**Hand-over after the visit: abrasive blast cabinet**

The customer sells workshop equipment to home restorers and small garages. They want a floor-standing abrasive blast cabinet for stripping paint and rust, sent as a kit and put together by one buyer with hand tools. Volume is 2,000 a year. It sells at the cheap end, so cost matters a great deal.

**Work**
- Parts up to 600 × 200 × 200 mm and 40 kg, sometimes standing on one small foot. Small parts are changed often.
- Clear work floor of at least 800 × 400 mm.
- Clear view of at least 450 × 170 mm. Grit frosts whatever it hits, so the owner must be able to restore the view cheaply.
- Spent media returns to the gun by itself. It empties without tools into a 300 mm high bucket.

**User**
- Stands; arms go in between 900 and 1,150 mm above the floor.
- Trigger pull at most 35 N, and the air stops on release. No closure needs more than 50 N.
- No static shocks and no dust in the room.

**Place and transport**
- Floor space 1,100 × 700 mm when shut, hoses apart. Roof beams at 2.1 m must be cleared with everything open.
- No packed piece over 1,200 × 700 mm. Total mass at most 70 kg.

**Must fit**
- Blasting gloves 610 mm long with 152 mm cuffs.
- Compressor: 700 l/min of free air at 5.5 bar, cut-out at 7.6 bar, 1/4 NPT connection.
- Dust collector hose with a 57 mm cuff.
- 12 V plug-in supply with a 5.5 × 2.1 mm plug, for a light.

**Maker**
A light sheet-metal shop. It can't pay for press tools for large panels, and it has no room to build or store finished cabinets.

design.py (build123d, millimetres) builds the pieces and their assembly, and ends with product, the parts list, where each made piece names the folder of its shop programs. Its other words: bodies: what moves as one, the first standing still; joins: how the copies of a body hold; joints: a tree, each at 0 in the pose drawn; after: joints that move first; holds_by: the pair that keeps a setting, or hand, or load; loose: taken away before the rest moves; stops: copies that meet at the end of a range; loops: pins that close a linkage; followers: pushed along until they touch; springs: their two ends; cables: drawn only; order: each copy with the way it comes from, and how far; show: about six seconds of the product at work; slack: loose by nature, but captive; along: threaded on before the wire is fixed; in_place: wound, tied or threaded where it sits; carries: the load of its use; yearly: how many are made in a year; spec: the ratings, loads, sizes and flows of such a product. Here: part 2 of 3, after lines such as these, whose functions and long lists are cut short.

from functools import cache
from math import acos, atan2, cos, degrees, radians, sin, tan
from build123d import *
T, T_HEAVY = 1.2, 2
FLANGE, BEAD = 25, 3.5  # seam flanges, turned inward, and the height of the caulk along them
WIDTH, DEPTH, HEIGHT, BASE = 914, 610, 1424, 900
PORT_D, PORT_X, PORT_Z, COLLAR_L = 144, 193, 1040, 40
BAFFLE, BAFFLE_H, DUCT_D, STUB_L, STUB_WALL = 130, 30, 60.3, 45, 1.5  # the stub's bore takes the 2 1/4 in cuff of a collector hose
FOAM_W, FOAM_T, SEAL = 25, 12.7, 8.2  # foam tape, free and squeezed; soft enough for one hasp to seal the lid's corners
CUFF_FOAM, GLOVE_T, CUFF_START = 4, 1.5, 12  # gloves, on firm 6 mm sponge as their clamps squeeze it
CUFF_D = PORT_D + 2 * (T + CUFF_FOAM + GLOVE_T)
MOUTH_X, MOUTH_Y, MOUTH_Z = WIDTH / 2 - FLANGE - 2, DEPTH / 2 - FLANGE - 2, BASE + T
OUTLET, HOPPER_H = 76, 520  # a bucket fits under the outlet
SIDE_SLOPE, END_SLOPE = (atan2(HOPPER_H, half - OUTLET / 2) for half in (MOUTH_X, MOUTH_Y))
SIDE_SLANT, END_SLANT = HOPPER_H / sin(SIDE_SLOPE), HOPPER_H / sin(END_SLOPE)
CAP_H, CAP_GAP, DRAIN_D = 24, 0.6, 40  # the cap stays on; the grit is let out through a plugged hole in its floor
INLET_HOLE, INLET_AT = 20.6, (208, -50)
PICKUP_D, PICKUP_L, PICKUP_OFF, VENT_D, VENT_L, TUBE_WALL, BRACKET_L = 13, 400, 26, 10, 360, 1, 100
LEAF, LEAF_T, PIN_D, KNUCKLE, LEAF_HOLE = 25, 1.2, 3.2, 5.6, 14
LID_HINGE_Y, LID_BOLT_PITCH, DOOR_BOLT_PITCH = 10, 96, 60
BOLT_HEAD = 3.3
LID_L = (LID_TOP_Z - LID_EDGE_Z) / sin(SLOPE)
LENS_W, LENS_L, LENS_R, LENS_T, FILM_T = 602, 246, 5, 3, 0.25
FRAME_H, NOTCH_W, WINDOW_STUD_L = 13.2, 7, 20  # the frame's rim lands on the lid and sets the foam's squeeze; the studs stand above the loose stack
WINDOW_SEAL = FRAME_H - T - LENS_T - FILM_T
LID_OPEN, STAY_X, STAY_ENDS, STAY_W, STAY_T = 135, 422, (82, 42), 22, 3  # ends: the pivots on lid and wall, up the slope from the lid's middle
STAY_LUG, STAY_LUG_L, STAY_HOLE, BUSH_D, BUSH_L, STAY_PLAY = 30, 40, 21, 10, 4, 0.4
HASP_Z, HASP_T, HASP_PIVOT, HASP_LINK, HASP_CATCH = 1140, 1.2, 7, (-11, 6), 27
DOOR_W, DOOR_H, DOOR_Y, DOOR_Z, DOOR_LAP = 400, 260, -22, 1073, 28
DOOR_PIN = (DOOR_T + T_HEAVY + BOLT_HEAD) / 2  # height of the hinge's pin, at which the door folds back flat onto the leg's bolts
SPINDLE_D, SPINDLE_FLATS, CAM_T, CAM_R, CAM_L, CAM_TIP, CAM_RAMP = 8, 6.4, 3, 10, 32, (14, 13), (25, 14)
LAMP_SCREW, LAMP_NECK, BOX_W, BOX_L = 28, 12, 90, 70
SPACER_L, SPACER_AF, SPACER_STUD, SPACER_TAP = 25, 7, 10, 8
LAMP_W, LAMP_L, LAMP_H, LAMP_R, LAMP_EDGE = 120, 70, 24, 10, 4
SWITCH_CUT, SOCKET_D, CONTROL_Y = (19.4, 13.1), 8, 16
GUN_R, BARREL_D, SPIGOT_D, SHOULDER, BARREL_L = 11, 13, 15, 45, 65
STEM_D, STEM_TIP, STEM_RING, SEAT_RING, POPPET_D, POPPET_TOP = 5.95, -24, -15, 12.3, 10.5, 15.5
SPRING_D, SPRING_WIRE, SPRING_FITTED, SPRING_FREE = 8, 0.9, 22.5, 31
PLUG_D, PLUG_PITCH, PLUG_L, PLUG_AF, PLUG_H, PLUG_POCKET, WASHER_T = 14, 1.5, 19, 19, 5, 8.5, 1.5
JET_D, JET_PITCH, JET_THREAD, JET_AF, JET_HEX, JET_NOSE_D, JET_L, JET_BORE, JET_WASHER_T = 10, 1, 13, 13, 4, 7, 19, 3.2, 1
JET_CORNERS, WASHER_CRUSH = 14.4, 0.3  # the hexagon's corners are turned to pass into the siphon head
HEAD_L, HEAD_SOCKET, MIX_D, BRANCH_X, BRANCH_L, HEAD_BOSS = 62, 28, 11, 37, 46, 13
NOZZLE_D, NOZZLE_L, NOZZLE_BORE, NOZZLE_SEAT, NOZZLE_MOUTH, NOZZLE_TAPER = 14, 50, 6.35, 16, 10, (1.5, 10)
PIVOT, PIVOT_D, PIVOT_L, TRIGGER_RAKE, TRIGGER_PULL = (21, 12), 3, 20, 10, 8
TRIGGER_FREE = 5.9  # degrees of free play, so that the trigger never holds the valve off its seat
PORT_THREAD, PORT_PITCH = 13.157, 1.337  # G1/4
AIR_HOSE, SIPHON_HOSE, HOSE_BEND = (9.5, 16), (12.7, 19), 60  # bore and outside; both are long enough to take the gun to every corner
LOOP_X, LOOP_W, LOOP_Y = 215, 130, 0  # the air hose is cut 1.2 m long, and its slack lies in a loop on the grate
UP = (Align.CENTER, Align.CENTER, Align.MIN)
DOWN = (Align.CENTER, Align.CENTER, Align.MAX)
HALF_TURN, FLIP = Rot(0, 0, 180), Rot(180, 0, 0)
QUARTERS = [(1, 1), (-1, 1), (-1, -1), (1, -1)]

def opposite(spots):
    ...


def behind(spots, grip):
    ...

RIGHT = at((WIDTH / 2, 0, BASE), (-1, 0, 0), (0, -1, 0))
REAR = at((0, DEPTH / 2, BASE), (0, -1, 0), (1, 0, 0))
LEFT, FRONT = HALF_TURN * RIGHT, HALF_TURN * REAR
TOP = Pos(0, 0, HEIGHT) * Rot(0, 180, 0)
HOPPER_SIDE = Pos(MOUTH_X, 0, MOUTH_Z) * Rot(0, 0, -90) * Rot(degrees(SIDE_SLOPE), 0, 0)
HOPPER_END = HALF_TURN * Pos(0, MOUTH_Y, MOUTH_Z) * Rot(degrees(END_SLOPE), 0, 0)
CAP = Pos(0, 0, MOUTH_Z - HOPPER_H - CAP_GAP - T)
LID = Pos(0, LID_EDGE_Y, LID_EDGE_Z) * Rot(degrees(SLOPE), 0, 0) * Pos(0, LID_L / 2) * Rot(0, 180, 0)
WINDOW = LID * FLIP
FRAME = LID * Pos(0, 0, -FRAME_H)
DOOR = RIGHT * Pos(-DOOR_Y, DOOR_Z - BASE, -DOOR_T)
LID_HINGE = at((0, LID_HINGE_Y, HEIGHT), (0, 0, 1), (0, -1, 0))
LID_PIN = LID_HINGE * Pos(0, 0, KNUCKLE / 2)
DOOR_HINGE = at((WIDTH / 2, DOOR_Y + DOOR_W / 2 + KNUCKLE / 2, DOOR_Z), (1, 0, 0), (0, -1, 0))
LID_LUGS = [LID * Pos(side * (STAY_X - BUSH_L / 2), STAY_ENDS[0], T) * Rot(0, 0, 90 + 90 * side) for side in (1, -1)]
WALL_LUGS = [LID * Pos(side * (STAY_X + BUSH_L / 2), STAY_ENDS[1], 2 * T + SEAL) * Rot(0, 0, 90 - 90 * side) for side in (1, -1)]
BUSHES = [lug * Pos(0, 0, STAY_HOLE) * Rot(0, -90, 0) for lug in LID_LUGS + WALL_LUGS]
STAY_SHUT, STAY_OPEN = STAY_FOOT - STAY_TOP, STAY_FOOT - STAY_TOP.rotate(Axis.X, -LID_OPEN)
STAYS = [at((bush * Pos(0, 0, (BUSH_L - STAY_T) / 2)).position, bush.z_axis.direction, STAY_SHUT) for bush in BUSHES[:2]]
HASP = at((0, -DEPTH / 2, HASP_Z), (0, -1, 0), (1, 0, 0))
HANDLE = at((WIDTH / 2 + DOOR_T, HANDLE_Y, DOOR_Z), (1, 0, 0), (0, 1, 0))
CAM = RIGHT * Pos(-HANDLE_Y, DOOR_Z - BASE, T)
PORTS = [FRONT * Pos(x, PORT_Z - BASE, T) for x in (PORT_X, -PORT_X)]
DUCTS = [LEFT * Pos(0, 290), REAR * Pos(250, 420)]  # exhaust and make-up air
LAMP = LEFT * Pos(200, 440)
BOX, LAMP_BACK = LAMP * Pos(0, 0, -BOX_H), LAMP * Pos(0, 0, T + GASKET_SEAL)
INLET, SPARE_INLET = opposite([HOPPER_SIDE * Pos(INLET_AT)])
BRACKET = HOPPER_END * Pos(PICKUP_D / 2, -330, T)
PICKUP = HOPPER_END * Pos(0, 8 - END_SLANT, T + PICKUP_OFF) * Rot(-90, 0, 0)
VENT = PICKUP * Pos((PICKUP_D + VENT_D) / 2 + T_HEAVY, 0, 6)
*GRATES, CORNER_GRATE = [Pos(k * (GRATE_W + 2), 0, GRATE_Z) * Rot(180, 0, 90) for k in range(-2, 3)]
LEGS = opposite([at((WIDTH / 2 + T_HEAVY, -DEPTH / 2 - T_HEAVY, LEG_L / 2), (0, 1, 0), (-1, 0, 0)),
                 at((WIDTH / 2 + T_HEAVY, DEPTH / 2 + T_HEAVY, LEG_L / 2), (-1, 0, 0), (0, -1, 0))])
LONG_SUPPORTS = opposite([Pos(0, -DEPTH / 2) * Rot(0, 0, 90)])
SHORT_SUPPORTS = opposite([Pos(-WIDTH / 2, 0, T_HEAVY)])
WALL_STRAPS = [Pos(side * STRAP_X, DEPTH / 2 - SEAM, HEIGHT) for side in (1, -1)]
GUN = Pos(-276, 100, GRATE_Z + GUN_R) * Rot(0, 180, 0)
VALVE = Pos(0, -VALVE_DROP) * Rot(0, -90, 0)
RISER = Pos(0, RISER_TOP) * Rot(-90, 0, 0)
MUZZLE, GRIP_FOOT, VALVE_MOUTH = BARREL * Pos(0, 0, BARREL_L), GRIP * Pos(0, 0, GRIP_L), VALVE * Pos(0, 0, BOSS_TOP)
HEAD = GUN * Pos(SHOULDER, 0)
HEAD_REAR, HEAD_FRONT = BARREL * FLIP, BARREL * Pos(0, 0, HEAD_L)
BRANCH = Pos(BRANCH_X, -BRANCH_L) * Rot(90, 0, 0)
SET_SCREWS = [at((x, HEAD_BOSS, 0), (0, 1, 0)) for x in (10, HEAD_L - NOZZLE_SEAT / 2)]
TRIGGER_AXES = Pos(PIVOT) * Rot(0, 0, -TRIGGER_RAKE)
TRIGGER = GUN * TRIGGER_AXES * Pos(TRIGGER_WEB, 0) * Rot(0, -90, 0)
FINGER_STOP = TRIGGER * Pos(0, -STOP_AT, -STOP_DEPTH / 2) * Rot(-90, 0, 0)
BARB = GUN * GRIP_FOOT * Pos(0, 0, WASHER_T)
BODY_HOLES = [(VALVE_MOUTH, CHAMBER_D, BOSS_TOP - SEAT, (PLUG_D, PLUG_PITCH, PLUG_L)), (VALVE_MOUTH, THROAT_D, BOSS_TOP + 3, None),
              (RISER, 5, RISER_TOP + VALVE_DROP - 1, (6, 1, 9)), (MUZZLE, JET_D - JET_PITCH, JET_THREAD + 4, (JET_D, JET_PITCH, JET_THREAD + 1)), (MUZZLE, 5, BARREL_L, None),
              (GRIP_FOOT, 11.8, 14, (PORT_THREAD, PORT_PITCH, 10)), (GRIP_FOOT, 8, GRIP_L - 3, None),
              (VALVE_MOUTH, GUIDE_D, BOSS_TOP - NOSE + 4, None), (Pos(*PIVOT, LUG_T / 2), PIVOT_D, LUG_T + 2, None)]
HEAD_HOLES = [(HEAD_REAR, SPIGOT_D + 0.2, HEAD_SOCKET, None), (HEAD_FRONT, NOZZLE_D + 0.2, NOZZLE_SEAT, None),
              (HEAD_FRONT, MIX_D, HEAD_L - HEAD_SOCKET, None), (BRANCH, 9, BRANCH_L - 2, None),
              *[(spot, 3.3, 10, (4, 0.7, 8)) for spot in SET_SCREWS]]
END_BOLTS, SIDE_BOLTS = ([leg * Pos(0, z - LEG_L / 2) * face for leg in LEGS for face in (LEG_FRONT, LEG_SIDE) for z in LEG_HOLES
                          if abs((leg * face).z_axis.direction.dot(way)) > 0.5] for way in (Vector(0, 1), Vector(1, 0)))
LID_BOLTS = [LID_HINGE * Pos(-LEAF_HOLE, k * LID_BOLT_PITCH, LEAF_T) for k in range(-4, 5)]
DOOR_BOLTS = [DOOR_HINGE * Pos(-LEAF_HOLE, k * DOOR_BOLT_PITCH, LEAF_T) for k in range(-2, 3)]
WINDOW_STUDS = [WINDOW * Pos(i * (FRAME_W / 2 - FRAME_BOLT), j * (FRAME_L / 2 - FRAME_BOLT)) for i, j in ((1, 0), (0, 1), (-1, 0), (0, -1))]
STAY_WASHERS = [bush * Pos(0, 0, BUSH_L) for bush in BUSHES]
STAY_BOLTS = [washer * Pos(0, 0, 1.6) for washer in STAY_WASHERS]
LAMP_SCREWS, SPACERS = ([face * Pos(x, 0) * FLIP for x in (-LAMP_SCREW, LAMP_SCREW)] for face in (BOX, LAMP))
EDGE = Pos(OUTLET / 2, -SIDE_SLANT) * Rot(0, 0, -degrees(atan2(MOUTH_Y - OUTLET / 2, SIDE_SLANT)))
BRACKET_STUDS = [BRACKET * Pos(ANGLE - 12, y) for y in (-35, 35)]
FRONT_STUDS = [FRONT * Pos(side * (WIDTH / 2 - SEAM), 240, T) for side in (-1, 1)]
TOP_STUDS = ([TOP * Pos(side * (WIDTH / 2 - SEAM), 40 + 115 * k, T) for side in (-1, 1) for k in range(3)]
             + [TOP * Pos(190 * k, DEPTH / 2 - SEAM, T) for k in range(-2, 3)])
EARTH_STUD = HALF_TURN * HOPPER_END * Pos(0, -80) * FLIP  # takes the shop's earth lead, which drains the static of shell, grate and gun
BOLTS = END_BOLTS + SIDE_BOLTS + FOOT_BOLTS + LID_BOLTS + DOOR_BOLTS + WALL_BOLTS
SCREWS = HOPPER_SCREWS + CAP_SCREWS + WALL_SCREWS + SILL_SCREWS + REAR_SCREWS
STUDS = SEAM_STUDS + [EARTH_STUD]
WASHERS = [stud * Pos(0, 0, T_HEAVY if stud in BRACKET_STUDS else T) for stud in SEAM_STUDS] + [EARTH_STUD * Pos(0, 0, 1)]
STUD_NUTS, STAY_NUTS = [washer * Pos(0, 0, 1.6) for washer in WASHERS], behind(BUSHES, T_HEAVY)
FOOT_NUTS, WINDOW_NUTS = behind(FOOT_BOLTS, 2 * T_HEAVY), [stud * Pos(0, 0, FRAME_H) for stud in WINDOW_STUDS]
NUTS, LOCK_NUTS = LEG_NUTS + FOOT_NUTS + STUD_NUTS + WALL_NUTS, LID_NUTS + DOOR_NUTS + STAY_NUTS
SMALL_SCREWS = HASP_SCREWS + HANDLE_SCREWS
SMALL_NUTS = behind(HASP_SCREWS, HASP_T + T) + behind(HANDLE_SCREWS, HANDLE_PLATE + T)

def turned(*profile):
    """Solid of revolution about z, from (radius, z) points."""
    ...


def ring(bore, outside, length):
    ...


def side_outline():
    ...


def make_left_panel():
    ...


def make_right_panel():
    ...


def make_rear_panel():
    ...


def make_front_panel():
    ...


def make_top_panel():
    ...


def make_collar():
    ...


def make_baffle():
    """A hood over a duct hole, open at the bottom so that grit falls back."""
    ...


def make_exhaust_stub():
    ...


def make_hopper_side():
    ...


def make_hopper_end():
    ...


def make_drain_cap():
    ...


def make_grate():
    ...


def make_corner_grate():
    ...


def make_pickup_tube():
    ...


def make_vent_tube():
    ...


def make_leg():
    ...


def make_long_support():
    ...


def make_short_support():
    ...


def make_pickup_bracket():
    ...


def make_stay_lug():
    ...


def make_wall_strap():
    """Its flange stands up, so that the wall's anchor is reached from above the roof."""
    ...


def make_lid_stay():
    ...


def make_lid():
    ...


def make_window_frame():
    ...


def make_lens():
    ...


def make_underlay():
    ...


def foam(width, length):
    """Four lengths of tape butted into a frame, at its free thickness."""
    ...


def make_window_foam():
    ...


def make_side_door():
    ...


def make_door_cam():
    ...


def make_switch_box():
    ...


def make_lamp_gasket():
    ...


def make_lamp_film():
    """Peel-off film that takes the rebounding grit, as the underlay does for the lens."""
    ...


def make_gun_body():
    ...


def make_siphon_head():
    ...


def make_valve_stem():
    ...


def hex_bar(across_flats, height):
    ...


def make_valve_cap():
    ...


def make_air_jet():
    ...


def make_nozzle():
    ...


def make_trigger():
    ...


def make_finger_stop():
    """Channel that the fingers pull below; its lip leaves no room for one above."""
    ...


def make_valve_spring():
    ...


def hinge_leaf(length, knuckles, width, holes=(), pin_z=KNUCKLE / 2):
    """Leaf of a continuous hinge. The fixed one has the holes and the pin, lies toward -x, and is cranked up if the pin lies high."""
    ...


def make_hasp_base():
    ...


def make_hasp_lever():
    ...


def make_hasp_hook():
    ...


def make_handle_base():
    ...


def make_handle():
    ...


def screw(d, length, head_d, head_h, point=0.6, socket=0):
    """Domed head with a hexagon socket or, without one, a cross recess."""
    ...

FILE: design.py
def grub(d, length):
    with BuildPart() as part:
        add(turned((0, -length), (0.38 * d, -length), (d / 2, 0.12 * d - length), (d / 2, 0), (0, 0)))
        add(hex_bar(d / 2, -0.4 * length), mode=Mode.SUBTRACT)
    return part.part


def nut(d, across_flats, height, insert=0):
    with BuildPart() as part:
        add(hex_bar(across_flats, height - insert))
        if insert:
            Cylinder(0.45 * across_flats, height, align=UP)
        Hole(d / 2)
    return part.part

def make_trigger_pin():
    r, end = PIVOT_D / 2, PIVOT_L / 2
    return turned((0, -end), (r, -end), (r, end), (0, end))


def weld_stud(length):
    return turned((0, 0), (3.75, 0), (3.75, 1), (3, 1), (3, length), (0, length))


def make_dome_nut():
    with BuildPart() as part:
        add(hex_bar(10, 4.8))
        Cylinder(4.75, 7.25, align=UP)
        with Locations((0, 0, 7.25)):
            Sphere(4.75)
        Cylinder(3, 7.2, align=UP, mode=Mode.SUBTRACT)
    return part.part


def make_drain_plug():
    """Its bead springs out above the cap's floor; the tab peels it out."""
    r = DRAIN_D / 2
    with BuildPart() as plug:
        add(turned((0, -3), (r + 5, -3), (r + 5, 0), (r, 0), (r, T), (r + 0.8, T + 0.8), (r - 1.5, 7), (r - 4, 7), (r - 4, 0), (0, 0)))
        with BuildSketch(), Locations((0, -r - 10)):
            SlotOverall(40, 18, rotation=90)
        extrude(amount=-3)
    return plug.part


def caulk(seams, room, panels, dabs=()):
    """One bead along all the seams (rows of points), as it lies inside the room and against the panels."""
    with BuildPart() as bead:
        for a, b in [pair for seam in seams for pair in zip(seam, seam[1:])]:
            with BuildSketch(Plane((a + b) / 2, z_dir=b - a)):
                RegularPolygon(BEAD, 8, major_radius=False)
            extrude(amount=((b - a).length + BEAD) / 2, both=True)
        add(dabs)
        add(room, mode=Mode.INTERSECT)
        add(panels, mode=Mode.SUBTRACT)
    return bead.solids().sort_by(SortBy.VOLUME)[-1]


def make_hopper_caulk():
    """Round the cap's floor, and up the edge of each valley flange."""
    floor = along(CAP, T).Z
    inner = [(half - T / sin(slope), tan(slope)) for half, slope in ((MOUTH_X, SIDE_SLOPE), (MOUTH_Y, END_SLOPE))]
    with BuildPart() as room:
        for z in (floor, MOUTH_Z):
            with BuildSketch(Plane.XY.offset(z)):
                Rectangle(*[2 * (half - (MOUTH_Z - z) / rise) for half, rise in inner])
        loft()
    top = Vector(MOUTH_Y - OUTLET / 2, SIDE_SLANT).length
    valley = [(HOPPER_SIDE * EDGE * Pos(x, y, T)).position for x, y in ((0, -2), (0, 12), (-FLANGE - T, 12), (-FLANGE - T, top - 12), (0, top - 12), (0, top))]
    seams = [[Vector(i * p.X, j * p.Y, p.Z) for p in valley] for i, j in QUARTERS]
    seams.append([Vector(i * OUTLET / 2, j * OUTLET / 2, floor) for i, j in QUARTERS + QUARTERS[:1]])
    return caulk(seams, room.part, [place * make_hopper_end() for place in opposite([HOPPER_END])])


def make_wall_caulk():
    """Round the sill and over its corners, along the side panels' flanges and across their open corners, and under the roof's rear edge."""
    x, y, edge, sill = WIDTH / 2 - T, DEPTH / 2 - T, WIDTH / 2 - FLANGE, MOUTH_Z + T
    outline = [(u, BASE + max(v, T)) for u, v in side_outline()]
    with BuildPart() as room:
        with BuildSketch(Plane.YZ):
            Polygon(*outline, align=None)
        extrude(amount=x, both=True)
    seams = [[Vector(i * x, j * y, sill) for i, j in QUARTERS + QUARTERS[:1]], [Vector(i * edge, DEPTH / 2 - FLANGE, HEIGHT - T) for i in (-1, 1)]]
    for i in (-1, 1):
        seams += [[Vector(i * edge, *p) for p in run] for run in (outline[1:4], outline[::4])]
        seams += [[Vector(i * edge, *p), Vector(i * x, *p)] for p in outline[2:]]
    panels = [RIGHT * make_right_panel(), LEFT * make_left_panel(), REAR * make_rear_panel(), FRONT * make_front_panel(), TOP * make_top_panel(),
              *[place * make() for panel, make in ((HOPPER_END, make_hopper_end), (HOPPER_SIDE, make_hopper_side)) for place in opposite([panel])]]
    return caulk(seams, room.part, panels, [Pos(i * x, j * y, MOUTH_Z) * Box(2 * (FLANGE + 7), 2 * (FLANGE + 3), T, align=UP) for i, j in QUARTERS])


def hose_tail(start):
    """Four barbs for a 3/8 in hose, rising from z = start."""
    return [(5, start), *[(r, start + 4.8 * k) for k in range(1, 5) for r in (4.9, 5.6)], (4.9, start + 24), (3.75, start + 24)]


def make_hose_barb():
    with BuildPart() as barb:
        add(hex_bar(17, 6))
        add(turned((3.75, -8), (PORT_THREAD / 2, -8), (PORT_THREAD / 2, 1), *hose_tail(6)))
        Hole(3.75)
    return barb.part


def make_air_inlet():
    """Bulkhead coupling: 1/4 NPT female outside, M20 x 1.5 through the panel, a hose tail inside."""
    with BuildPart() as coupling:
        add(Pos(0, 0, -10) * hex_bar(24, 10))
        add(turned((3.75, 0), (10, 0), (10, 14), *hose_tail(14)))
        Hole(3.75)
        add(turned((0, -10), (6.85, -10), (6.85, 2), (0, 2)), mode=Mode.SUBTRACT)
    return coupling.part


def make_hole_plug():
    r = INLET_HOLE / 2
    return turned((0, -1.5), (r + 2, -1.2), (r + 2, 0), (r, 0), (r, T), (r + 0.4, T + 0.4), (r - 0.5, 8), (r - 1.3, 8), (r - 1.2, 0), (0, 0))

def hose(bore, outside, *points):
    with BuildPart() as part:
        with BuildLine():
            path = FilletPolyline(*points, radius=HOSE_BEND)
        with BuildSketch(Plane(path @ 0, z_dir=path % 0)):
            Circle(outside / 2)
            Circle(bore / 2, mode=Mode.SUBTRACT)
        sweep()
    return part.part


def along(place, distance):
    return (place * Pos(0, 0, distance)).position

def make_air_hose():
    """Up through the corner notch, round its loop of slack, and along the front wall under the gloves."""
    gun = along(BARB, 6)
    rise = along(INLET, (gun.Z - INLET.position.Z) / cos(SIDE_SLOPE))
    run = [(LOOP_X, rise.Y), (LOOP_X, LOOP_Y), (LOOP_X - LOOP_W, LOOP_Y), (LOOP_X - LOOP_W, -240), (gun.X, -240)]
    return hose(*AIR_HOSE, along(INLET, 14), rise, *[(x, y, gun.Z) for x, y in run], gun)


def make_siphon_hose():
    """Across the hopper's front panel, then beside the air hose."""
    gun = along(HEAD * BRANCH, -22)
    top = (gun.Z - along(HOPPER_END, T + PICKUP_OFF).Z) / sin(END_SLOPE)
    turn = [(HOPPER_END * Pos(-x, top - drop, T + PICKUP_OFF)).position for x, drop in ((0, 2 * HOSE_BEND + 2), (350, 2 * HOSE_BEND + 2), (350, 0), (gun.X, 0))]
    return hose(*SIPHON_HOSE, along(PICKUP, PICKUP_L - 30), *turn, gun)


def glove_form(less):
    with BuildPart() as form:
        for z, a, b in ((0, CUFF_D / 2, CUFF_D / 2), (35, CUFF_D / 2, CUFF_D / 2), (120, 66, 68), (350, 36, 46), (430, 24, 56), (480 - less, 15, 56)):
            with BuildSketch(Plane.XY.offset(z)):
                Ellipse(a - less, b - less)
        loft(ruled=True)
        fingers = [(Pos(0, y, 455), length) for y, length in ((-37.5, 80), (-12.5, 100), (12.5, 108), (37.5, 98))]
        for place, length in fingers + [(Pos(0, 25, 390) * Rot(-40, 0, 0), 80)]:
            add(place * turned((0, 0), (10.5 - less, 0), (10.5 - less, length - 8), (7 - less, length - 2 - less), (0, length - less)))
    return form.part


def make_glove():
    with BuildPart() as glove:
        add(glove_form(0))
        add(glove_form(GLOVE_T), mode=Mode.SUBTRACT)
    return glove.part


def band_clamp(bore, width):
    with BuildPart() as clamp:
        with Locations(Pos(0, bore / 2 + 0.4 * width + 0.2, width / 2) * Rot(0, 90, 0)):
            Cylinder(0.4 * width, 2 * width)  # worm housing
        add(ring(bore, bore + 1.4, width))
    return clamp.part


def make_lamp():
    with BuildPart() as lamp:
        with BuildSketch():
            RectangleRounded(LAMP_W, LAMP_L, LAMP_R)
        extrude(amount=LAMP_H)
        chamfer(lamp.edges().group_by(Axis.Z)[-1], LAMP_EDGE)
        Cylinder(LAMP_NECK / 2, 6, align=DOWN)  # both leads leave through the neck
        with Locations((-LAMP_SCREW, 0), (LAMP_SCREW, 0)):
            Cylinder(2, 10, align=UP, mode=Mode.SUBTRACT)
    return lamp.part


def make_spacer():
    """Its M4 stud draws the lamp to the panel; the switch box is screwed onto its other end."""
    with BuildPart() as spacer:
        add(hex_bar(SPACER_AF, SPACER_L))
        Cylinder(2, SPACER_STUD, align=DOWN)
        with Locations((0, 0, SPACER_L)):
            Hole(2, SPACER_TAP)
    return spacer.part


def make_switch():
    with BuildPart() as switch:
        Box(21, 15, 2, align=UP)
        Box(19, 12.7, 11, align=DOWN)
        with Locations((-3.5, 0, -11), (3.5, 0, -11)):
            Box(0.8, 4.8, 6.1, align=DOWN)
        with BuildSketch(Plane.XZ):
            Polygon((-8.3, 2), (8.3, 2), (8.3, 5.1), (0, 3.1), (-8.3, 3.1), align=None)
        extrude(amount=5, both=True)
    return switch.part


def make_socket():
    with BuildPart() as socket:
        add(turned((0, -9), (3.25, -9), (3.25, -8), (4, -8), (4, 0), (5, 0), (5, 2), (2.8, 2), (2.8, -7), (1, -7), (1, 1), (0, 1)))
        with Locations((-2.5, 0, -9), (2.5, 0, -9)):
            Box(0.5, 2.5, 4, align=DOWN)
    return socket.part


SWITCH, SOCKET = (BOX * Pos(0, y) * FLIP for y in (CONTROL_Y, -CONTROL_Y))
CUFFS = [port * Pos(0, 0, CUFF_START) for port in PORTS]
VALVE_CAP, JET = GUN * VALVE_MOUTH * Pos(0, 0, WASHER_T), GUN * MUZZLE * Pos(0, 0, JET_WASHER_T)
NOZZLE = HEAD * HEAD_FRONT * Pos(0, 0, -NOZZLE_SEAT)

if __name__ == "__main__":
    hopper_side, hopper_end, leg, long_support, short_support = make_hopper_side(), make_hopper_end(), make_leg(), make_long_support(), make_short_support()
    grate, baffle, collar, glove, glove_clamp = make_grate(), make_baffle(), make_collar(), make_glove(), band_clamp(CUFF_D, 12)
    cuff_foam = ring(PORT_D + 2 * T, CUFF_D - 2 * GLOVE_T, FOAM_W)
    hose_clamp, siphon_clamp = (HALF_TURN * band_clamp(d - 0.6, 9) for _, d in (AIR_HOSE, SIPHON_HOSE))
    bolt, seam_screw = screw(6, 12, 10.5, BOLT_HEAD, socket=4), screw(4.8, 9.5, 9.1, 4, point=0.7)
    small_screw, lamp_screw, set_screw = screw(4, 10, 8, 3.1), screw(4, 8, 8, 3.1), grub(4, 6)
    hex_nut, lock_nut, dome_nut, small_nut, thin_nut = nut(6, 10, 5.2), nut(6, 10, 7, 1.8), make_dome_nut(), nut(4, 7, 5, 1.8), nut(8, 13, 4)
    stud, window_stud, washer, large_washer = weld_stud(12), weld_stud(WINDOW_STUD_L), ring(6.4, 12, 1.6), ring(6.4, 18, 1.6)
    stay_lug, lid_stay, stay_bush, stay_bolt = make_stay_lug(), make_lid_stay(), ring(6.4, BUSH_D, BUSH_L), screw(6, 16, 10.5, BOLT_HEAD, socket=4)
    spacer, sealing_ring, wall_strap = make_spacer(), ring(14.2, 18, WASHER_T), make_wall_strap()
    assembly = Compound(children=[
        *[place * hopper_end for place in opposite([HOPPER_END])],  # Hopper end
        *[place * hopper_side for place in opposite([HOPPER_SIDE])],  # Hopper side
        CAP * make_drain_cap(),  # Drain cap-1
        CAP * make_drain_plug(),  # Drain plug-1
        make_hopper_caulk(),  # Hopper caulk-1
        RIGHT * make_right_panel(),  # Right panel-1
        LEFT * make_left_panel(),  # Left panel-1
        REAR * make_rear_panel(),  # Rear panel-1
        FRONT * make_front_panel(),  # Front panel-1
        TOP * make_top_panel(),  # Top panel-1
        make_wall_caulk(),  # Wall caulk-1
        *[port * collar for port in PORTS],  # Collar
        *[duct * Pos(0, -20, T + BAFFLE_H) * Rot(0, 180, 0) * baffle for duct in DUCTS],  # Baffle
        DUCTS[0] * Pos(0, 0, T - STUB_L) * make_exhaust_stub(),  # Exhaust stub-1
        *[place * leg for place in LEGS],  # Leg
        *[place * long_support for place in LONG_SUPPORTS],  # Long support
        *[place * short_support for place in SHORT_SUPPORTS],  # Short support
        *[place * wall_strap for place in WALL_STRAPS],  # Wall strap
        *[place * grate for place in GRATES],  # Grate
        CORNER_GRATE * make_corner_grate(),  # Corner grate-1
        BRACKET * make_pickup_bracket(),  # Pickup bracket-1
        PICKUP * make_pickup_tube(),  # Pickup tube-1
        VENT * make_vent_tube(),  # Vent tube-1
        LID * make_lid(),  # Lid-1
        LID * Pos(0, 0, T) * foam(WIDTH - 2, LID_L - 6),  # Lid foam-1
        LID_HINGE * hinge_leaf(WIDTH, 19, LEAF, (len(LID_BOLTS), LID_BOLT_PITCH)),  # Lid hinge fixed leaf-1
        LID_HINGE * hinge_leaf(WIDTH, 19, LEAF),  # Lid hinge moving leaf-1
        WINDOW * make_window_foam(),  # Window foam-1
        WINDOW * Pos(0, 0, WINDOW_SEAL) * make_underlay(),  # Underlay-1
        WINDOW * Pos(0, 0, WINDOW_SEAL + FILM_T) * make_lens(),  # Lens-1
        FRAME * make_window_frame(),  # Window frame-1
        *[place * stay_lug for place in LID_LUGS + WALL_LUGS],  # Stay lug
        *[place * lid_stay for place in STAYS],  # Lid stay
        *[place * stay_bush for place in BUSHES],  # Stay bush
        HASP * make_hasp_base(),  # Hasp base-1
        HASP * make_hasp_lever(),  # Hasp lever-1
        HASP * make_hasp_hook(),  # Hasp hook-1
        DOOR * make_side_door(),  # Side door-1
        DOOR * Pos(0, 0, T) * foam(DOOR_W - 4 * T, DOOR_H - 4 * T),  # Door foam-1
        DOOR_HINGE * hinge_leaf(DOOR_H, 9, LEAF, (len(DOOR_BOLTS), DOOR_BOLT_PITCH), DOOR_PIN),  # Door hinge fixed leaf-1
        DOOR_HINGE * Pos(KNUCKLE / 2, 0, DOOR_PIN) * Rot(0, -90, 180) * hinge_leaf(DOOR_H, 9, DOOR_PIN - 1),  # Door hinge moving leaf-1
        HANDLE * make_handle_base(),  # Handle base-1
        HANDLE * make_handle(),  # Handle-1
        CAM * make_door_cam(),  # Door cam-1
        *[CAM * Pos(0, 0, z) * thin_nut for z in (-4, CAM_T)],  # Cam nut
        *[cuff * cuff_foam for cuff in CUFFS],  # Collar foam
        *[cuff * glove for cuff in CUFFS],  # Glove
        *[cuff * Pos(0, 0, 6) * glove_clamp for cuff in CUFFS],  # Glove clamp
        GUN * make_gun_body(),  # Gun body-1
        GUN * VALVE * make_valve_stem(),  # Valve stem-1
        GUN * VALVE * Pos(0, 0, SEAT_RING) * Torus(3.125, 1.31),  # Seat O-ring-1
        GUN * VALVE * Pos(0, 0, STEM_RING) * Torus(2.5, 0.75),  # Stem O-ring-1
        GUN * VALVE * Pos(0, 0, POPPET_TOP) * make_valve_spring(),  # Valve spring-1
        VALVE_CAP * make_valve_cap(),  # Valve cap-1
        *[GUN * mouth * sealing_ring for mouth in (VALVE_MOUTH, GRIP_FOOT)],  # Sealing ring
        TRIGGER * make_trigger(),  # Trigger-1
        FINGER_STOP * make_finger_stop(),  # Finger stop-1
        GUN * Pos(PIVOT) * make_trigger_pin(),  # Trigger pin-1
        GUN * RISER * grub(6, 6),  # Riser plug-1
        GUN * MUZZLE * ring(10.2, 14, JET_WASHER_T),  # Jet washer-1
        JET * make_air_jet(),  # Air jet-1
        HEAD * make_siphon_head(),  # Siphon head-1
        NOZZLE * make_nozzle(),  # Nozzle-1
        *[HEAD * spot * Pos(0, 0, d / 2 + 6 - HEAD_BOSS) * set_screw for spot, d in zip(SET_SCREWS, (SPIGOT_D, NOZZLE_D))],  # Set screw
        BARB * make_hose_barb(),  # Hose barb-1
        INLET * make_air_inlet(),  # Air inlet-1
        INLET * Pos(0, 0, T) * nut(20, 24, 6),  # Inlet nut-1
        SPARE_INLET * make_hole_plug(),  # Hole plug-1
        make_air_hose(),  # Air hose-1
        make_siphon_hose(),  # Siphon hose-1
        *[place * hose_clamp for place in (INLET * Pos(0, 0, 21), BARB * Pos(0, 0, 13))],  # Hose clamp
        *[place * siphon_clamp for place in (PICKUP * Pos(0, 0, PICKUP_L - 18), HEAD * BRANCH * Pos(0, 0, -18))],  # Siphon clamp
        LAMP * Pos(0, 0, T) * make_lamp_gasket(),  # Lamp gasket-1
        LAMP_BACK * make_lamp(),  # Lamp-1
        LAMP_BACK * Pos(0, 0, LAMP_H) * make_lamp_film(),  # Lamp film-1
        BOX * make_switch_box(),  # Switch box-1
        SWITCH * make_switch(),  # Switch-1
        SOCKET * make_socket(),  # Socket-1
        behind([SOCKET], T)[0] * nut(8, 10, 2),  # Socket nut-1
        *[spot * spacer for spot in SPACERS],  # Spacer
        *[spot * lamp_screw for spot in LAMP_SCREWS],  # Lamp screw
        *[spot * bolt for spot in BOLTS],  # Bolt
        *[spot * stay_bolt for spot in STAY_BOLTS],  # Stay bolt
        *[spot * window_stud for spot in WINDOW_STUDS],  # Window stud
        *[spot * stud for spot in STUDS],  # Stud
        *[spot * washer for spot in WASHERS],  # Washer
        *[spot * large_washer for spot in STAY_WASHERS],  # Large washer
        *[spot * hex_nut for spot in NUTS],  # Nut
        *[spot * lock_nut for spot in LOCK_NUTS],  # Lock nut
        *[spot * dome_nut for spot in WINDOW_NUTS],  # Dome nut
        *[spot * seam_screw for spot in SCREWS],  # Seam screw
        *[spot * small_screw for spot in SMALL_SCREWS],  # Small screw
        *[spot * small_nut for spot in SMALL_NUTS],  # Small nut
    ])


def made(name, material="steel DC01", finish="#e6e7e4 paint"):
    return {name: {"folder": name.lower().replace(" ", "_"), "material": material, "finish": finish}}


def bought(names, what, material=None, finish=None, **more):
    return {name: {"bought": what, **{k: v for k, v in (("material", material), ("finish", finish)) if v}, **more} for name in names.split(", ")}


def thread(male, d, pitch, start, end):
    return [{"male": male, "d": d, "pitch": pitch, "from": [0, 0, start], "to": [0, 0, end]}]


def tapped(holes):
    return [{"male": False, "d": t[0], "pitch": t[1], "from": mouth.position, "to": along(mouth, -t[2])} for mouth, _, _, t in holes if t]


def copies(name, every, spots):
    return [f"{name}-{every.index(spot) + 1}" for spot in spots]


def way(place, sign=1):
    return [round(sign * c, 5) + 0 for c in place.z_axis.direction]


def put(names, direction, travel):
    return {"put": names.split(", "), "from": direction, "travel": travel}


def fit(name, every, spots, travel=25):
    """Steps that fit fasteners along their axes; those that face one way go in together."""
    return [put(", ".join(copies(name, every, [s for s in spots if way(s) == w])), w, travel)
            for w in map(list, dict.fromkeys(tuple(way(s)) for s in spots))]

def reach_in(name, every, spots, clear=10, drop=0):
    """Steps that bring nuts and washers in through the lid's opening, before its window is fitted."""
    steps = []
    for copy, spot in zip(copies(name, every, spots), spots):
        off = along(spot, clear)
        low = off + Vector(0, drop, -drop)
        inside = Vector(0.9 * low.X, 0.9 * low.Y, low.Z)
        route = [spot.position, off, low, inside, Vector(inside.X, inside.Y, min(max(low.Z, HASP_Z), HEIGHT - 40)), along(LID, 130), along(LID, -60)]
        steps.append({"put": [copy], "path": [b - a for a, b in zip(route, route[1:]) if a != b]})
    return steps


def nutted(studs):
    spots = [STUDS.index(stud) for stud in studs]
    return reach_in("Washer", WASHERS, [WASHERS[k] for k in spots], 12) + reach_in("Nut", NUTS, [STUD_NUTS[k] for k in spots])


def lead(*ends):
    return {"d": 1.5, "finish": "black rubber", "through": [["cabinet", (place * Pos(point)).position, way(place, sign)] for place, point, sign in ends]}


PIECES = {}

for entry in [
    made("Hopper side", "steel HC380LA"),
    *map(made, ["Hopper end", "Drain cap", "Right panel", "Left panel", "Rear panel", "Front panel", "Top panel",
                "Collar", "Baffle", "Lid", "Window frame", "Side door", "Switch box"]),
    *[made(name, "mild steel S235") for name in ("Leg", "Long support", "Short support", "Exhaust stub", "Stay lug", "Wall strap")],
    *[made(name, "mild steel S235", "steel") for name in ("Grate", "Corner grate")],
    *[made(name, "mild steel S235", "zinc steel") for name in ("Pickup bracket", "Pickup tube", "Vent tube", "Door cam", "Lid stay")],
    made("Trigger", finish="zinc steel"), made("Finger stop", finish="zinc steel"), made("Lens", "acrylic", "clear"), made("Underlay", "PET", "clear"),
    made("Lamp film", "PET", "clear"), made("Lamp gasket", "foam", "dark grey foam"),
    made("Gun body", "aluminium A380", "aluminium"), made("Siphon head", "aluminium A380", "aluminium"),
    made("Valve stem", "brass C360", "brass"), made("Valve cap", "brass C360", "brass"), made("Valve spring", "stainless steel 304", "stainless steel"),
    made("Air jet", "case-hardening steel 16MnCr5", "blackened steel"), made("Nozzle", "tool steel O1", "blackened steel"),
    bought("Lid foam, Window foam, Door foam", "self-adhesive polyether foam tape 25 x 12.7, 3 kPa at 35%", "foam", "dark grey foam"),
    bought("Collar foam", "self-adhesive EPDM sponge tape 25 x 6, 65 kPa at 33%", "foam", "dark grey foam"),
    bought("Lid hinge fixed leaf, Lid hinge moving leaf", "weldable continuous hinge 50 x 1.2, cut to 914 and punched to order", "mild steel S235", "#e6e7e4 paint"),
    bought("Door hinge fixed leaf, Door hinge moving leaf", "weldable cranked continuous hinge, 1.2 thick, cut to 260 and punched to order", "mild steel S235", "#e6e7e4 paint"),
    bought("Hasp base, Hasp lever, Hasp hook", "over-centre draw latch with hook and winged base, 500 N", "zinc steel", "zinc steel"),
    bought("Handle base", "quarter-turn T-handle with M8 spindle", "zinc", "chrome"),
    bought("Handle", "quarter-turn T-handle with M8 spindle", "zinc", "chrome", threads=thread(True, SPINDLE_D, 1.25, -4.5, -21.5)),
    bought("Glove", "blasting glove 610 x 152, rubber on fabric", "rubber NR", "dark grey rubber", grams=330),
    bought("Glove clamp", "worm-drive band clamp 140 to 165, 12 wide", "stainless steel 304", "stainless steel"),
    bought("Air hose", "reinforced air hose 9.5 x 16, 20 bar", "rubber NBR", "red rubber"),
    bought("Siphon hose", "antistatic abrasive hose 12.7 x 19", "rubber NR", "black rubber"),
    bought("Hose clamp", "worm-drive hose clamp 12 to 22, 9 wide", "stainless steel 304", "stainless steel"),
    bought("Siphon clamp", "worm-drive hose clamp 16 to 27, 9 wide", "stainless steel 304", "stainless steel"),
    bought("Drain plug", "rubber blanking plug with pull tab, for a 40 mm hole in 1.2 sheet", "rubber EPDM", "black rubber"),
    bought("Hopper caulk, Wall caulk", "polyurethane caulk, from one 300 ml cartridge", "rubber", "light grey rubber"),
    bought("Stay bush", "plain spacer 10 x 6.4 x 4", "brass", "brass"), bought("Stay bolt", "ISO7380 M6x16", finish="blackened steel"),
    bought("Hose barb", "hose barb fitting G1/4, hose 10 mm, straight, brass", "brass", "brass", threads=thread(True, PORT_THREAD, PORT_PITCH, -PORT_PITCH, -8)),
    bought("Air inlet", "bulkhead coupling 1/4 NPT to 10 mm hose, 20 bar", "brass", "brass", threads=thread(True, 20, 1.5, 0, 14) + thread(False, 13.7, 1.411, -10, 2)),
    bought("Inlet nut", "bulkhead lock nut M20 x 1.5", "brass", "brass", threads=thread(False, 20, 1.5, 0, 6)),
    bought("Hole plug", "snap-in blanking plug for a 13/16 in hole", "PA6", "black plastic"),
    bought("Sealing ring", "flat sealing ring DIN 7603 14 x 18 x 1.5, copper", "copper", "copper"),
    bought("Jet washer", "flat sealing ring DIN 7603 10 x 14 x 1, copper", "copper", "copper"),
    bought("Seat O-ring", "ORING 3.63x2.62", "rubber NBR"), bought("Stem O-ring", "ORING 3.5x1.5", "rubber NBR"),  # fitted with silicone grease
    bought("Trigger pin", "centre-grooved pin ISO 8742 3 x 20", "steel", "zinc steel"),
    bought("Lamp", "sealed LED lamp 12 V 10 W, IP65, aluminium housing", "aluminium", "white", grams=260,
           threads=[{"male": False, "d": 4, "pitch": 0.7, "from": [x, 0, 0], "to": [x, 0, 10]} for x in (-LAMP_SCREW, LAMP_SCREW)]),
    bought("Spacer", "male-female hexagon standoff M4 x 25 + 10, 7 across flats, zinc steel", "steel", "zinc steel",
           threads=thread(True, 4, 0.7, -1, -SPACER_STUD) + thread(False, 4, 0.7, SPACER_L, SPACER_L - SPACER_TAP)),
    bought("Switch", "SWITCH rocker"), bought("Socket", "JACK 5.5x2.1"),
    bought("Socket nut", "panel nut M8 x 1", "brass", "nickel", threads=thread(False, SOCKET_D, 1, 0, 2)),
    bought("Bolt", "ISO7380 M6x12", finish="blackened steel"), bought("Dome nut", "DIN1587 M6", finish="blackened steel"),
    bought("Small screw", "ISO7045 M4x10", finish="blackened steel"), bought("Lamp screw", "ISO7045 M4x8"), bought("Set screw", "ISO4026 M4x6"),
    bought("Riser plug", "ISO4026 M6x6"),
    bought("Seam screw", "TAPPING 4.8x9.5"),  # ISO 7049 form F, with a flat end
    bought("Washer", "ISO7089 M6"), bought("Small nut", "ISO10511 M4"), bought("Cam nut", "ISO4035 M8"),
    bought("Nut", "ISO4032 M6"), bought("Lock nut", "ISO7040 M6"),
    bought("Large washer", "large or penny washer ISO7093 M6, 18 x 1.6, zinc steel", "steel", "zinc steel"),
    bought("Window stud", "weld stud M6 x 20, ISO 13918 PT", "mild steel S235", "copper", threads=thread(True, 6, 1, 2, WINDOW_STUD_L)),
    bought("Stud", "weld stud M6 x 12, ISO 13918 PT", "mild steel S235", "copper", threads=thread(True, 6, 1, 2, 12)),
]:
    PIECES.update(entry)
PIECES["Gun body"]["threads"], PIECES["Siphon head"]["threads"] = tapped(BODY_HOLES), tapped(HEAD_HOLES)
PIECES["Valve cap"]["threads"] = thread(True, PLUG_D, PLUG_PITCH, WASHER_CRUSH - WASHER_T - 2 * PLUG_PITCH, -PLUG_L)
PIECES["Air jet"]["threads"] = thread(True, JET_D, JET_PITCH, WASHER_CRUSH - JET_WASHER_T - 2 * JET_PITCH, -JET_THREAD)

X, Y, Z, NX, NY, NZ = [1, 0, 0], [0, 1, 0], [0, 0, 1], [-1, 0, 0], [0, -1, 0], [0, 0, -1]
DOOR_OPEN, LEVER_OPEN, HOOK_OPEN = 180, 90, 110
DEAD_CENTRE = {"hasp": 14, "hook": 10, "lid": -0.08}  # the foam gives as the hasp goes over
EASED, SLACK = {"hasp": 45, "hook": 31.4, "lid": 0}, {"hasp": 72, "hook": 53.6, "lid": 0}  # the barb rises behind the lip until it can leave the slot
VALVE_OUT, GRATE_NAMES = way(GUN * VALVE), copies("Grate", GRATES, GRATES) + ["Corner grate-1"]
DOOR_STOP = max(SIDE_BOLTS, key=lambda spot: sum(spot.position))  # upper bolt of the right rear leg

product = {
    "name": "Knockdown abrasive blast cabinet",
    "yearly": 2000,
    "pieces": PIECES,
    "bodies": {
        "cabinet": [],
        "lid": ["Lid-1", "Lid foam-1", "Lid hinge moving leaf-1", "Window foam-1", "Underlay-1", "Lens-1", "Window frame-1",
                *copies("Window stud", WINDOW_STUDS, WINDOW_STUDS), *copies("Dome nut", WINDOW_NUTS, WINDOW_NUTS),
                *[f"{name}-{k}" for name in ("Stay lug", "Stay bush", "Large washer", "Stay bolt") for k in (1, 2)], *copies("Lock nut", LOCK_NUTS, STAY_NUTS[:2])],
        "stay 1": ["Lid stay-1"], "stay 2": ["Lid stay-2"], "drain plug": ["Drain plug-1"],
        "door": ["Side door-1", "Door foam-1", "Door hinge moving leaf-1", "Handle base-1", "Small screw-3", "Small screw-4", "Small nut-3", "Small nut-4"],
        "handle": ["Handle-1", "Door cam-1", "Cam nut-1", "Cam nut-2"],
        "hasp lever": ["Hasp lever-1"], "hasp hook": ["Hasp hook-1"],
        "trigger": ["Trigger-1", "Finger stop-1"], "valve": ["Valve stem-1", "Seat O-ring-1", "Stem O-ring-1"]},
    "joins": [
        # stitch welds and stud welds, made before coating
        *[[a, b, "weld"] for a, b in [("Collar-1", "Front panel-1"), ("Collar-2", "Front panel-1"), ("Baffle-1", "Left panel-1"), ("Baffle-2", "Rear panel-1"),
                                      ("Exhaust stub-1", "Left panel-1"), ("Pickup tube-1", "Pickup bracket-1"), ("Vent tube-1", "Pickup bracket-1"),
                                      ("Lid hinge moving leaf-1", "Lid-1"), ("Door hinge moving leaf-1", "Side door-1"),
                                      ("Finger stop-1", "Trigger-1")]],
        *[[name, panel, "weld"] for studs, panel in ((BRACKET_STUDS, "Hopper end-1"), ([EARTH_STUD], "Hopper end-2"), (FRONT_STUDS, "Front panel-1"), (TOP_STUDS, "Top panel-1"))
          for name in copies("Stud", STUDS, studs)],
        *[[f"Stay lug-{k}", panel, "weld"] for k, panel in enumerate(("Lid-1", "Lid-1", "Left panel-1", "Right panel-1"), 1)],
        *[[name, "Lid-1", "weld"] for name in copies("Window stud", WINDOW_STUDS, WINDOW_STUDS)],
        *[["Hopper caulk-1", name, "glue"] for name in ("Hopper side-1", "Hopper side-2", "Drain cap-1")],
        *[["Wall caulk-1", f"{name} panel-1", "glue"] for name in ("Left", "Right", "Front", "Rear", "Top")],
        ["Lamp film-1", "Lamp-1", "glue"],
        ["Lid foam-1", "Lid-1", "glue"], ["Window foam-1", "Lid-1", "glue"], ["Door foam-1", "Side door-1", "glue"],
        *[join for k in (1, 2) for join in ([f"Collar foam-{k}", f"Collar-{k}", "glue"], [f"Glove-{k}", f"Collar foam-{k}", "press"],
                                            [f"Glove clamp-{k}", f"Glove-{k}", "clamp"], [f"Hose clamp-{k}", "Air hose-1", "clamp"],
                                            [f"Siphon clamp-{k}", "Siphon hose-1", "clamp"])],
        *[[name, f"Hopper end-{k}", "rests"] for name in GRATE_NAMES for k in (1, 2)],
        ["Corner grate-1", "Hopper side-1", "rests"], ["Grate-1", "Hopper side-2", "rests"],
        ["Gun body-1", "Grate-1", "rests"], ["Gun body-1", "Grate-2", "rests"], ["Trigger pin-1", "Gun body-1", "press"],
        ["Riser plug-1", "Gun body-1", "glue"],  # screwed in with a locking thread sealant
        ["Air hose-1", "Air inlet-1", "press"], ["Air hose-1", "Hose barb-1", "press"],
        ["Siphon hose-1", "Pickup tube-1", "press"], ["Siphon hose-1", "Siphon head-1", "press"],
        ["Hole plug-1", "Hopper side-2", "snap"], ["Switch-1", "Switch box-1", "snap"]],
    "joints": [
        {"name": "hook", "type": "hinge", "on": "hasp lever", "moves": "hasp hook", "at": (HASP * Pos(0, *HASP_LINK)).position, "axis": X, "slack": True},
        {"name": "hasp", "type": "hinge", "on": "cabinet", "moves": "hasp lever", "at": along(HASP, HASP_PIVOT), "axis": NX,
         "range": [0, LEVER_OPEN], "after": {"hook": HOOK_OPEN}, "holds_by": ["Hasp hook-1", "Lid-1"]},
        {"name": "lid", "type": "hinge", "on": "cabinet", "moves": "lid", "at": LID_PIN.position, "axis": NX,
         "range": [DEAD_CENTRE["lid"], LID_OPEN], "after": {"hasp": SLACK["hasp"], "hook": HOOK_OPEN}, "holds_by": "hand"},  # open, it leans back past centre on its stays
        *[{"name": f"stay {k}", "type": "hinge", "on": "lid", "moves": f"stay {k}", "at": stay.position, "axis": X} for k, stay in enumerate(STAYS, 1)],
        {"name": "door", "type": "hinge", "on": "cabinet", "moves": "door", "at": along(DOOR_HINGE, DOOR_PIN), "axis": Z,
         "range": [0, DOOR_OPEN], "after": {"handle": 90}},
        {"name": "handle", "type": "hinge", "on": "door", "moves": "handle", "at": HANDLE.position, "axis": X,
         "range": [0, 90], "holds_by": ["Door cam-1", "Right panel-1"]},
        {"name": "drain", "type": "slide", "on": "cabinet", "moves": "drain plug", "at": CAP.position, "axis": NZ, "range": [0, 40], "loose": True},
        {"name": "trigger", "type": "hinge", "on": "cabinet", "moves": "trigger", "at": (GUN * TRIGGER_AXES).position, "axis": way(GUN, -1), "range": [-TRIGGER_FREE, TRIGGER_PULL]},
        # The seat ends the valve's travel one way, and the trigger's stop the other, a little short of this range
        {"name": "valve", "type": "slide", "on": "cabinet", "moves": "valve", "at": GUN.position, "axis": VALVE_OUT, "range": [0, 4]}],
    "stops": [*[{"joint": "trigger", "at": end, "between": ["Trigger-1", "Gun body-1"]} for end in (-TRIGGER_FREE, TRIGGER_PULL)],
              {"joint": "door", "at": DOOR_OPEN, "between": ["Side door-1", *copies("Bolt", BOLTS, [DOOR_STOP])]},
              *[{"joint": "lid", "at": LID_OPEN, "between": [f"Lid stay-{k}", f"Stay bush-{k + 2}"]} for k in (1, 2)]],
    "loops": [{"between": [f"stay {k}", "cabinet"], "type": "slot", "at": bush.position, "axis": X, "along": STAY_SHUT.normalized()} for k, bush in enumerate(BUSHES[2:], 1)],
    "followers": [{"joint": "valve", "between": ["Valve stem-1", "Trigger-1"], "toward": -1}],
    "springs": [{"copy": "Valve spring-1", "from": ["valve", along(GUN * VALVE, POPPET_TOP)], "to": ["cabinet", along(GUN * VALVE, POPPET_TOP + SPRING_FITTED)]}],
    "cables": [lead((SOCKET, (2.5, 0, -13), -1), (SWITCH, (3.5, 0, -17), 1)), lead((SWITCH, (-3.5, 0, -17), -1), (LAMP_BACK, (0, 2, -6), 1)),
               lead((SOCKET, (-2.5, 0, -13), -1), (LAMP_BACK, (0, -2, -6), 1))],
    "order": [
        {"group": "pickup", "steps": [{"put": ["Pickup bracket-1"]}, put("Pickup tube-1", X, 30), put("Vent tube-1", way(BRACKET), 30)]},
        {"group": "hopper rear", "steps": [{"put": ["Hopper end-2"]}, *fit("Stud", STUDS, [EARTH_STUD])]},
        {"group": "left wall", "steps": [{"put": ["Left panel-1"]}, put("Exhaust stub-1", NX, 30), put("Baffle-1", X, 30), put("Stay lug-3", X, 40)]},
        {"group": "right wall", "steps": [{"put": ["Right panel-1"]}, put("Stay lug-4", NX, 40)]},
        {"group": "rear wall", "steps": [{"put": ["Rear panel-1"]}, put("Baffle-2", NY, 30)]},
        {"group": "front wall", "steps": [{"put": ["Front panel-1"]}, put("Collar-1, Collar-2", Y, 40), *fit("Stud", STUDS, FRONT_STUDS),
                                          {"put": ["Collar foam-1", "Collar foam-2"], "in_place": "wound"},
                                          put("Glove-1, Glove-2", Y, 40), put("Glove clamp-1, Glove clamp-2", Y, 600)]},
        {"group": "roof", "steps": [{"put": ["Top panel-1"]}, *fit("Stud", STUDS, TOP_STUDS)]},
        {"group": "lid", "steps": [{"put": ["Lid-1"]}, put("Lid hinge moving leaf-1, Lid hinge fixed leaf-1", Y, 40),
                                   *fit("Window stud", WINDOW_STUDS, WINDOW_STUDS), put("Stay lug-1, Stay lug-2", way(LID), 50), put("Lid foam-1", way(LID), 50),
                                   *[put(f"{name}-{k}", way(bush), 18) for k, bush in enumerate(BUSHES[:2], 1) for name in ("Stay bush", "Lid stay", "Large washer", "Stay bolt")],
                                   *fit("Lock nut", LOCK_NUTS, STAY_NUTS[:2])]},
        {"group": "door", "steps": [{"put": ["Side door-1"]}, put("Door hinge moving leaf-1, Door hinge fixed leaf-1", Y, 30), put("Door foam-1", NX, 30),
                                    put("Handle base-1, Handle-1", X, 30), {"put": ["Small screw-3", "Small screw-4"], "path": [[11, 0, 0], [0, -40, 0]]},
                                    put("Small nut-3, Small nut-4", NX, 25), put("Cam nut-1", NX, 25)]},
        {"group": "stem", "steps": [{"put": ["Valve stem-1"]}, {"put": ["Seat O-ring-1", "Stem O-ring-1"], "from": way(GUN * VALVE, -1), "travel": 45}]},
        {"group": "trigger", "steps": [{"put": ["Trigger-1"]}, put("Finger stop-1", way(TRIGGER, -1), 20)]},
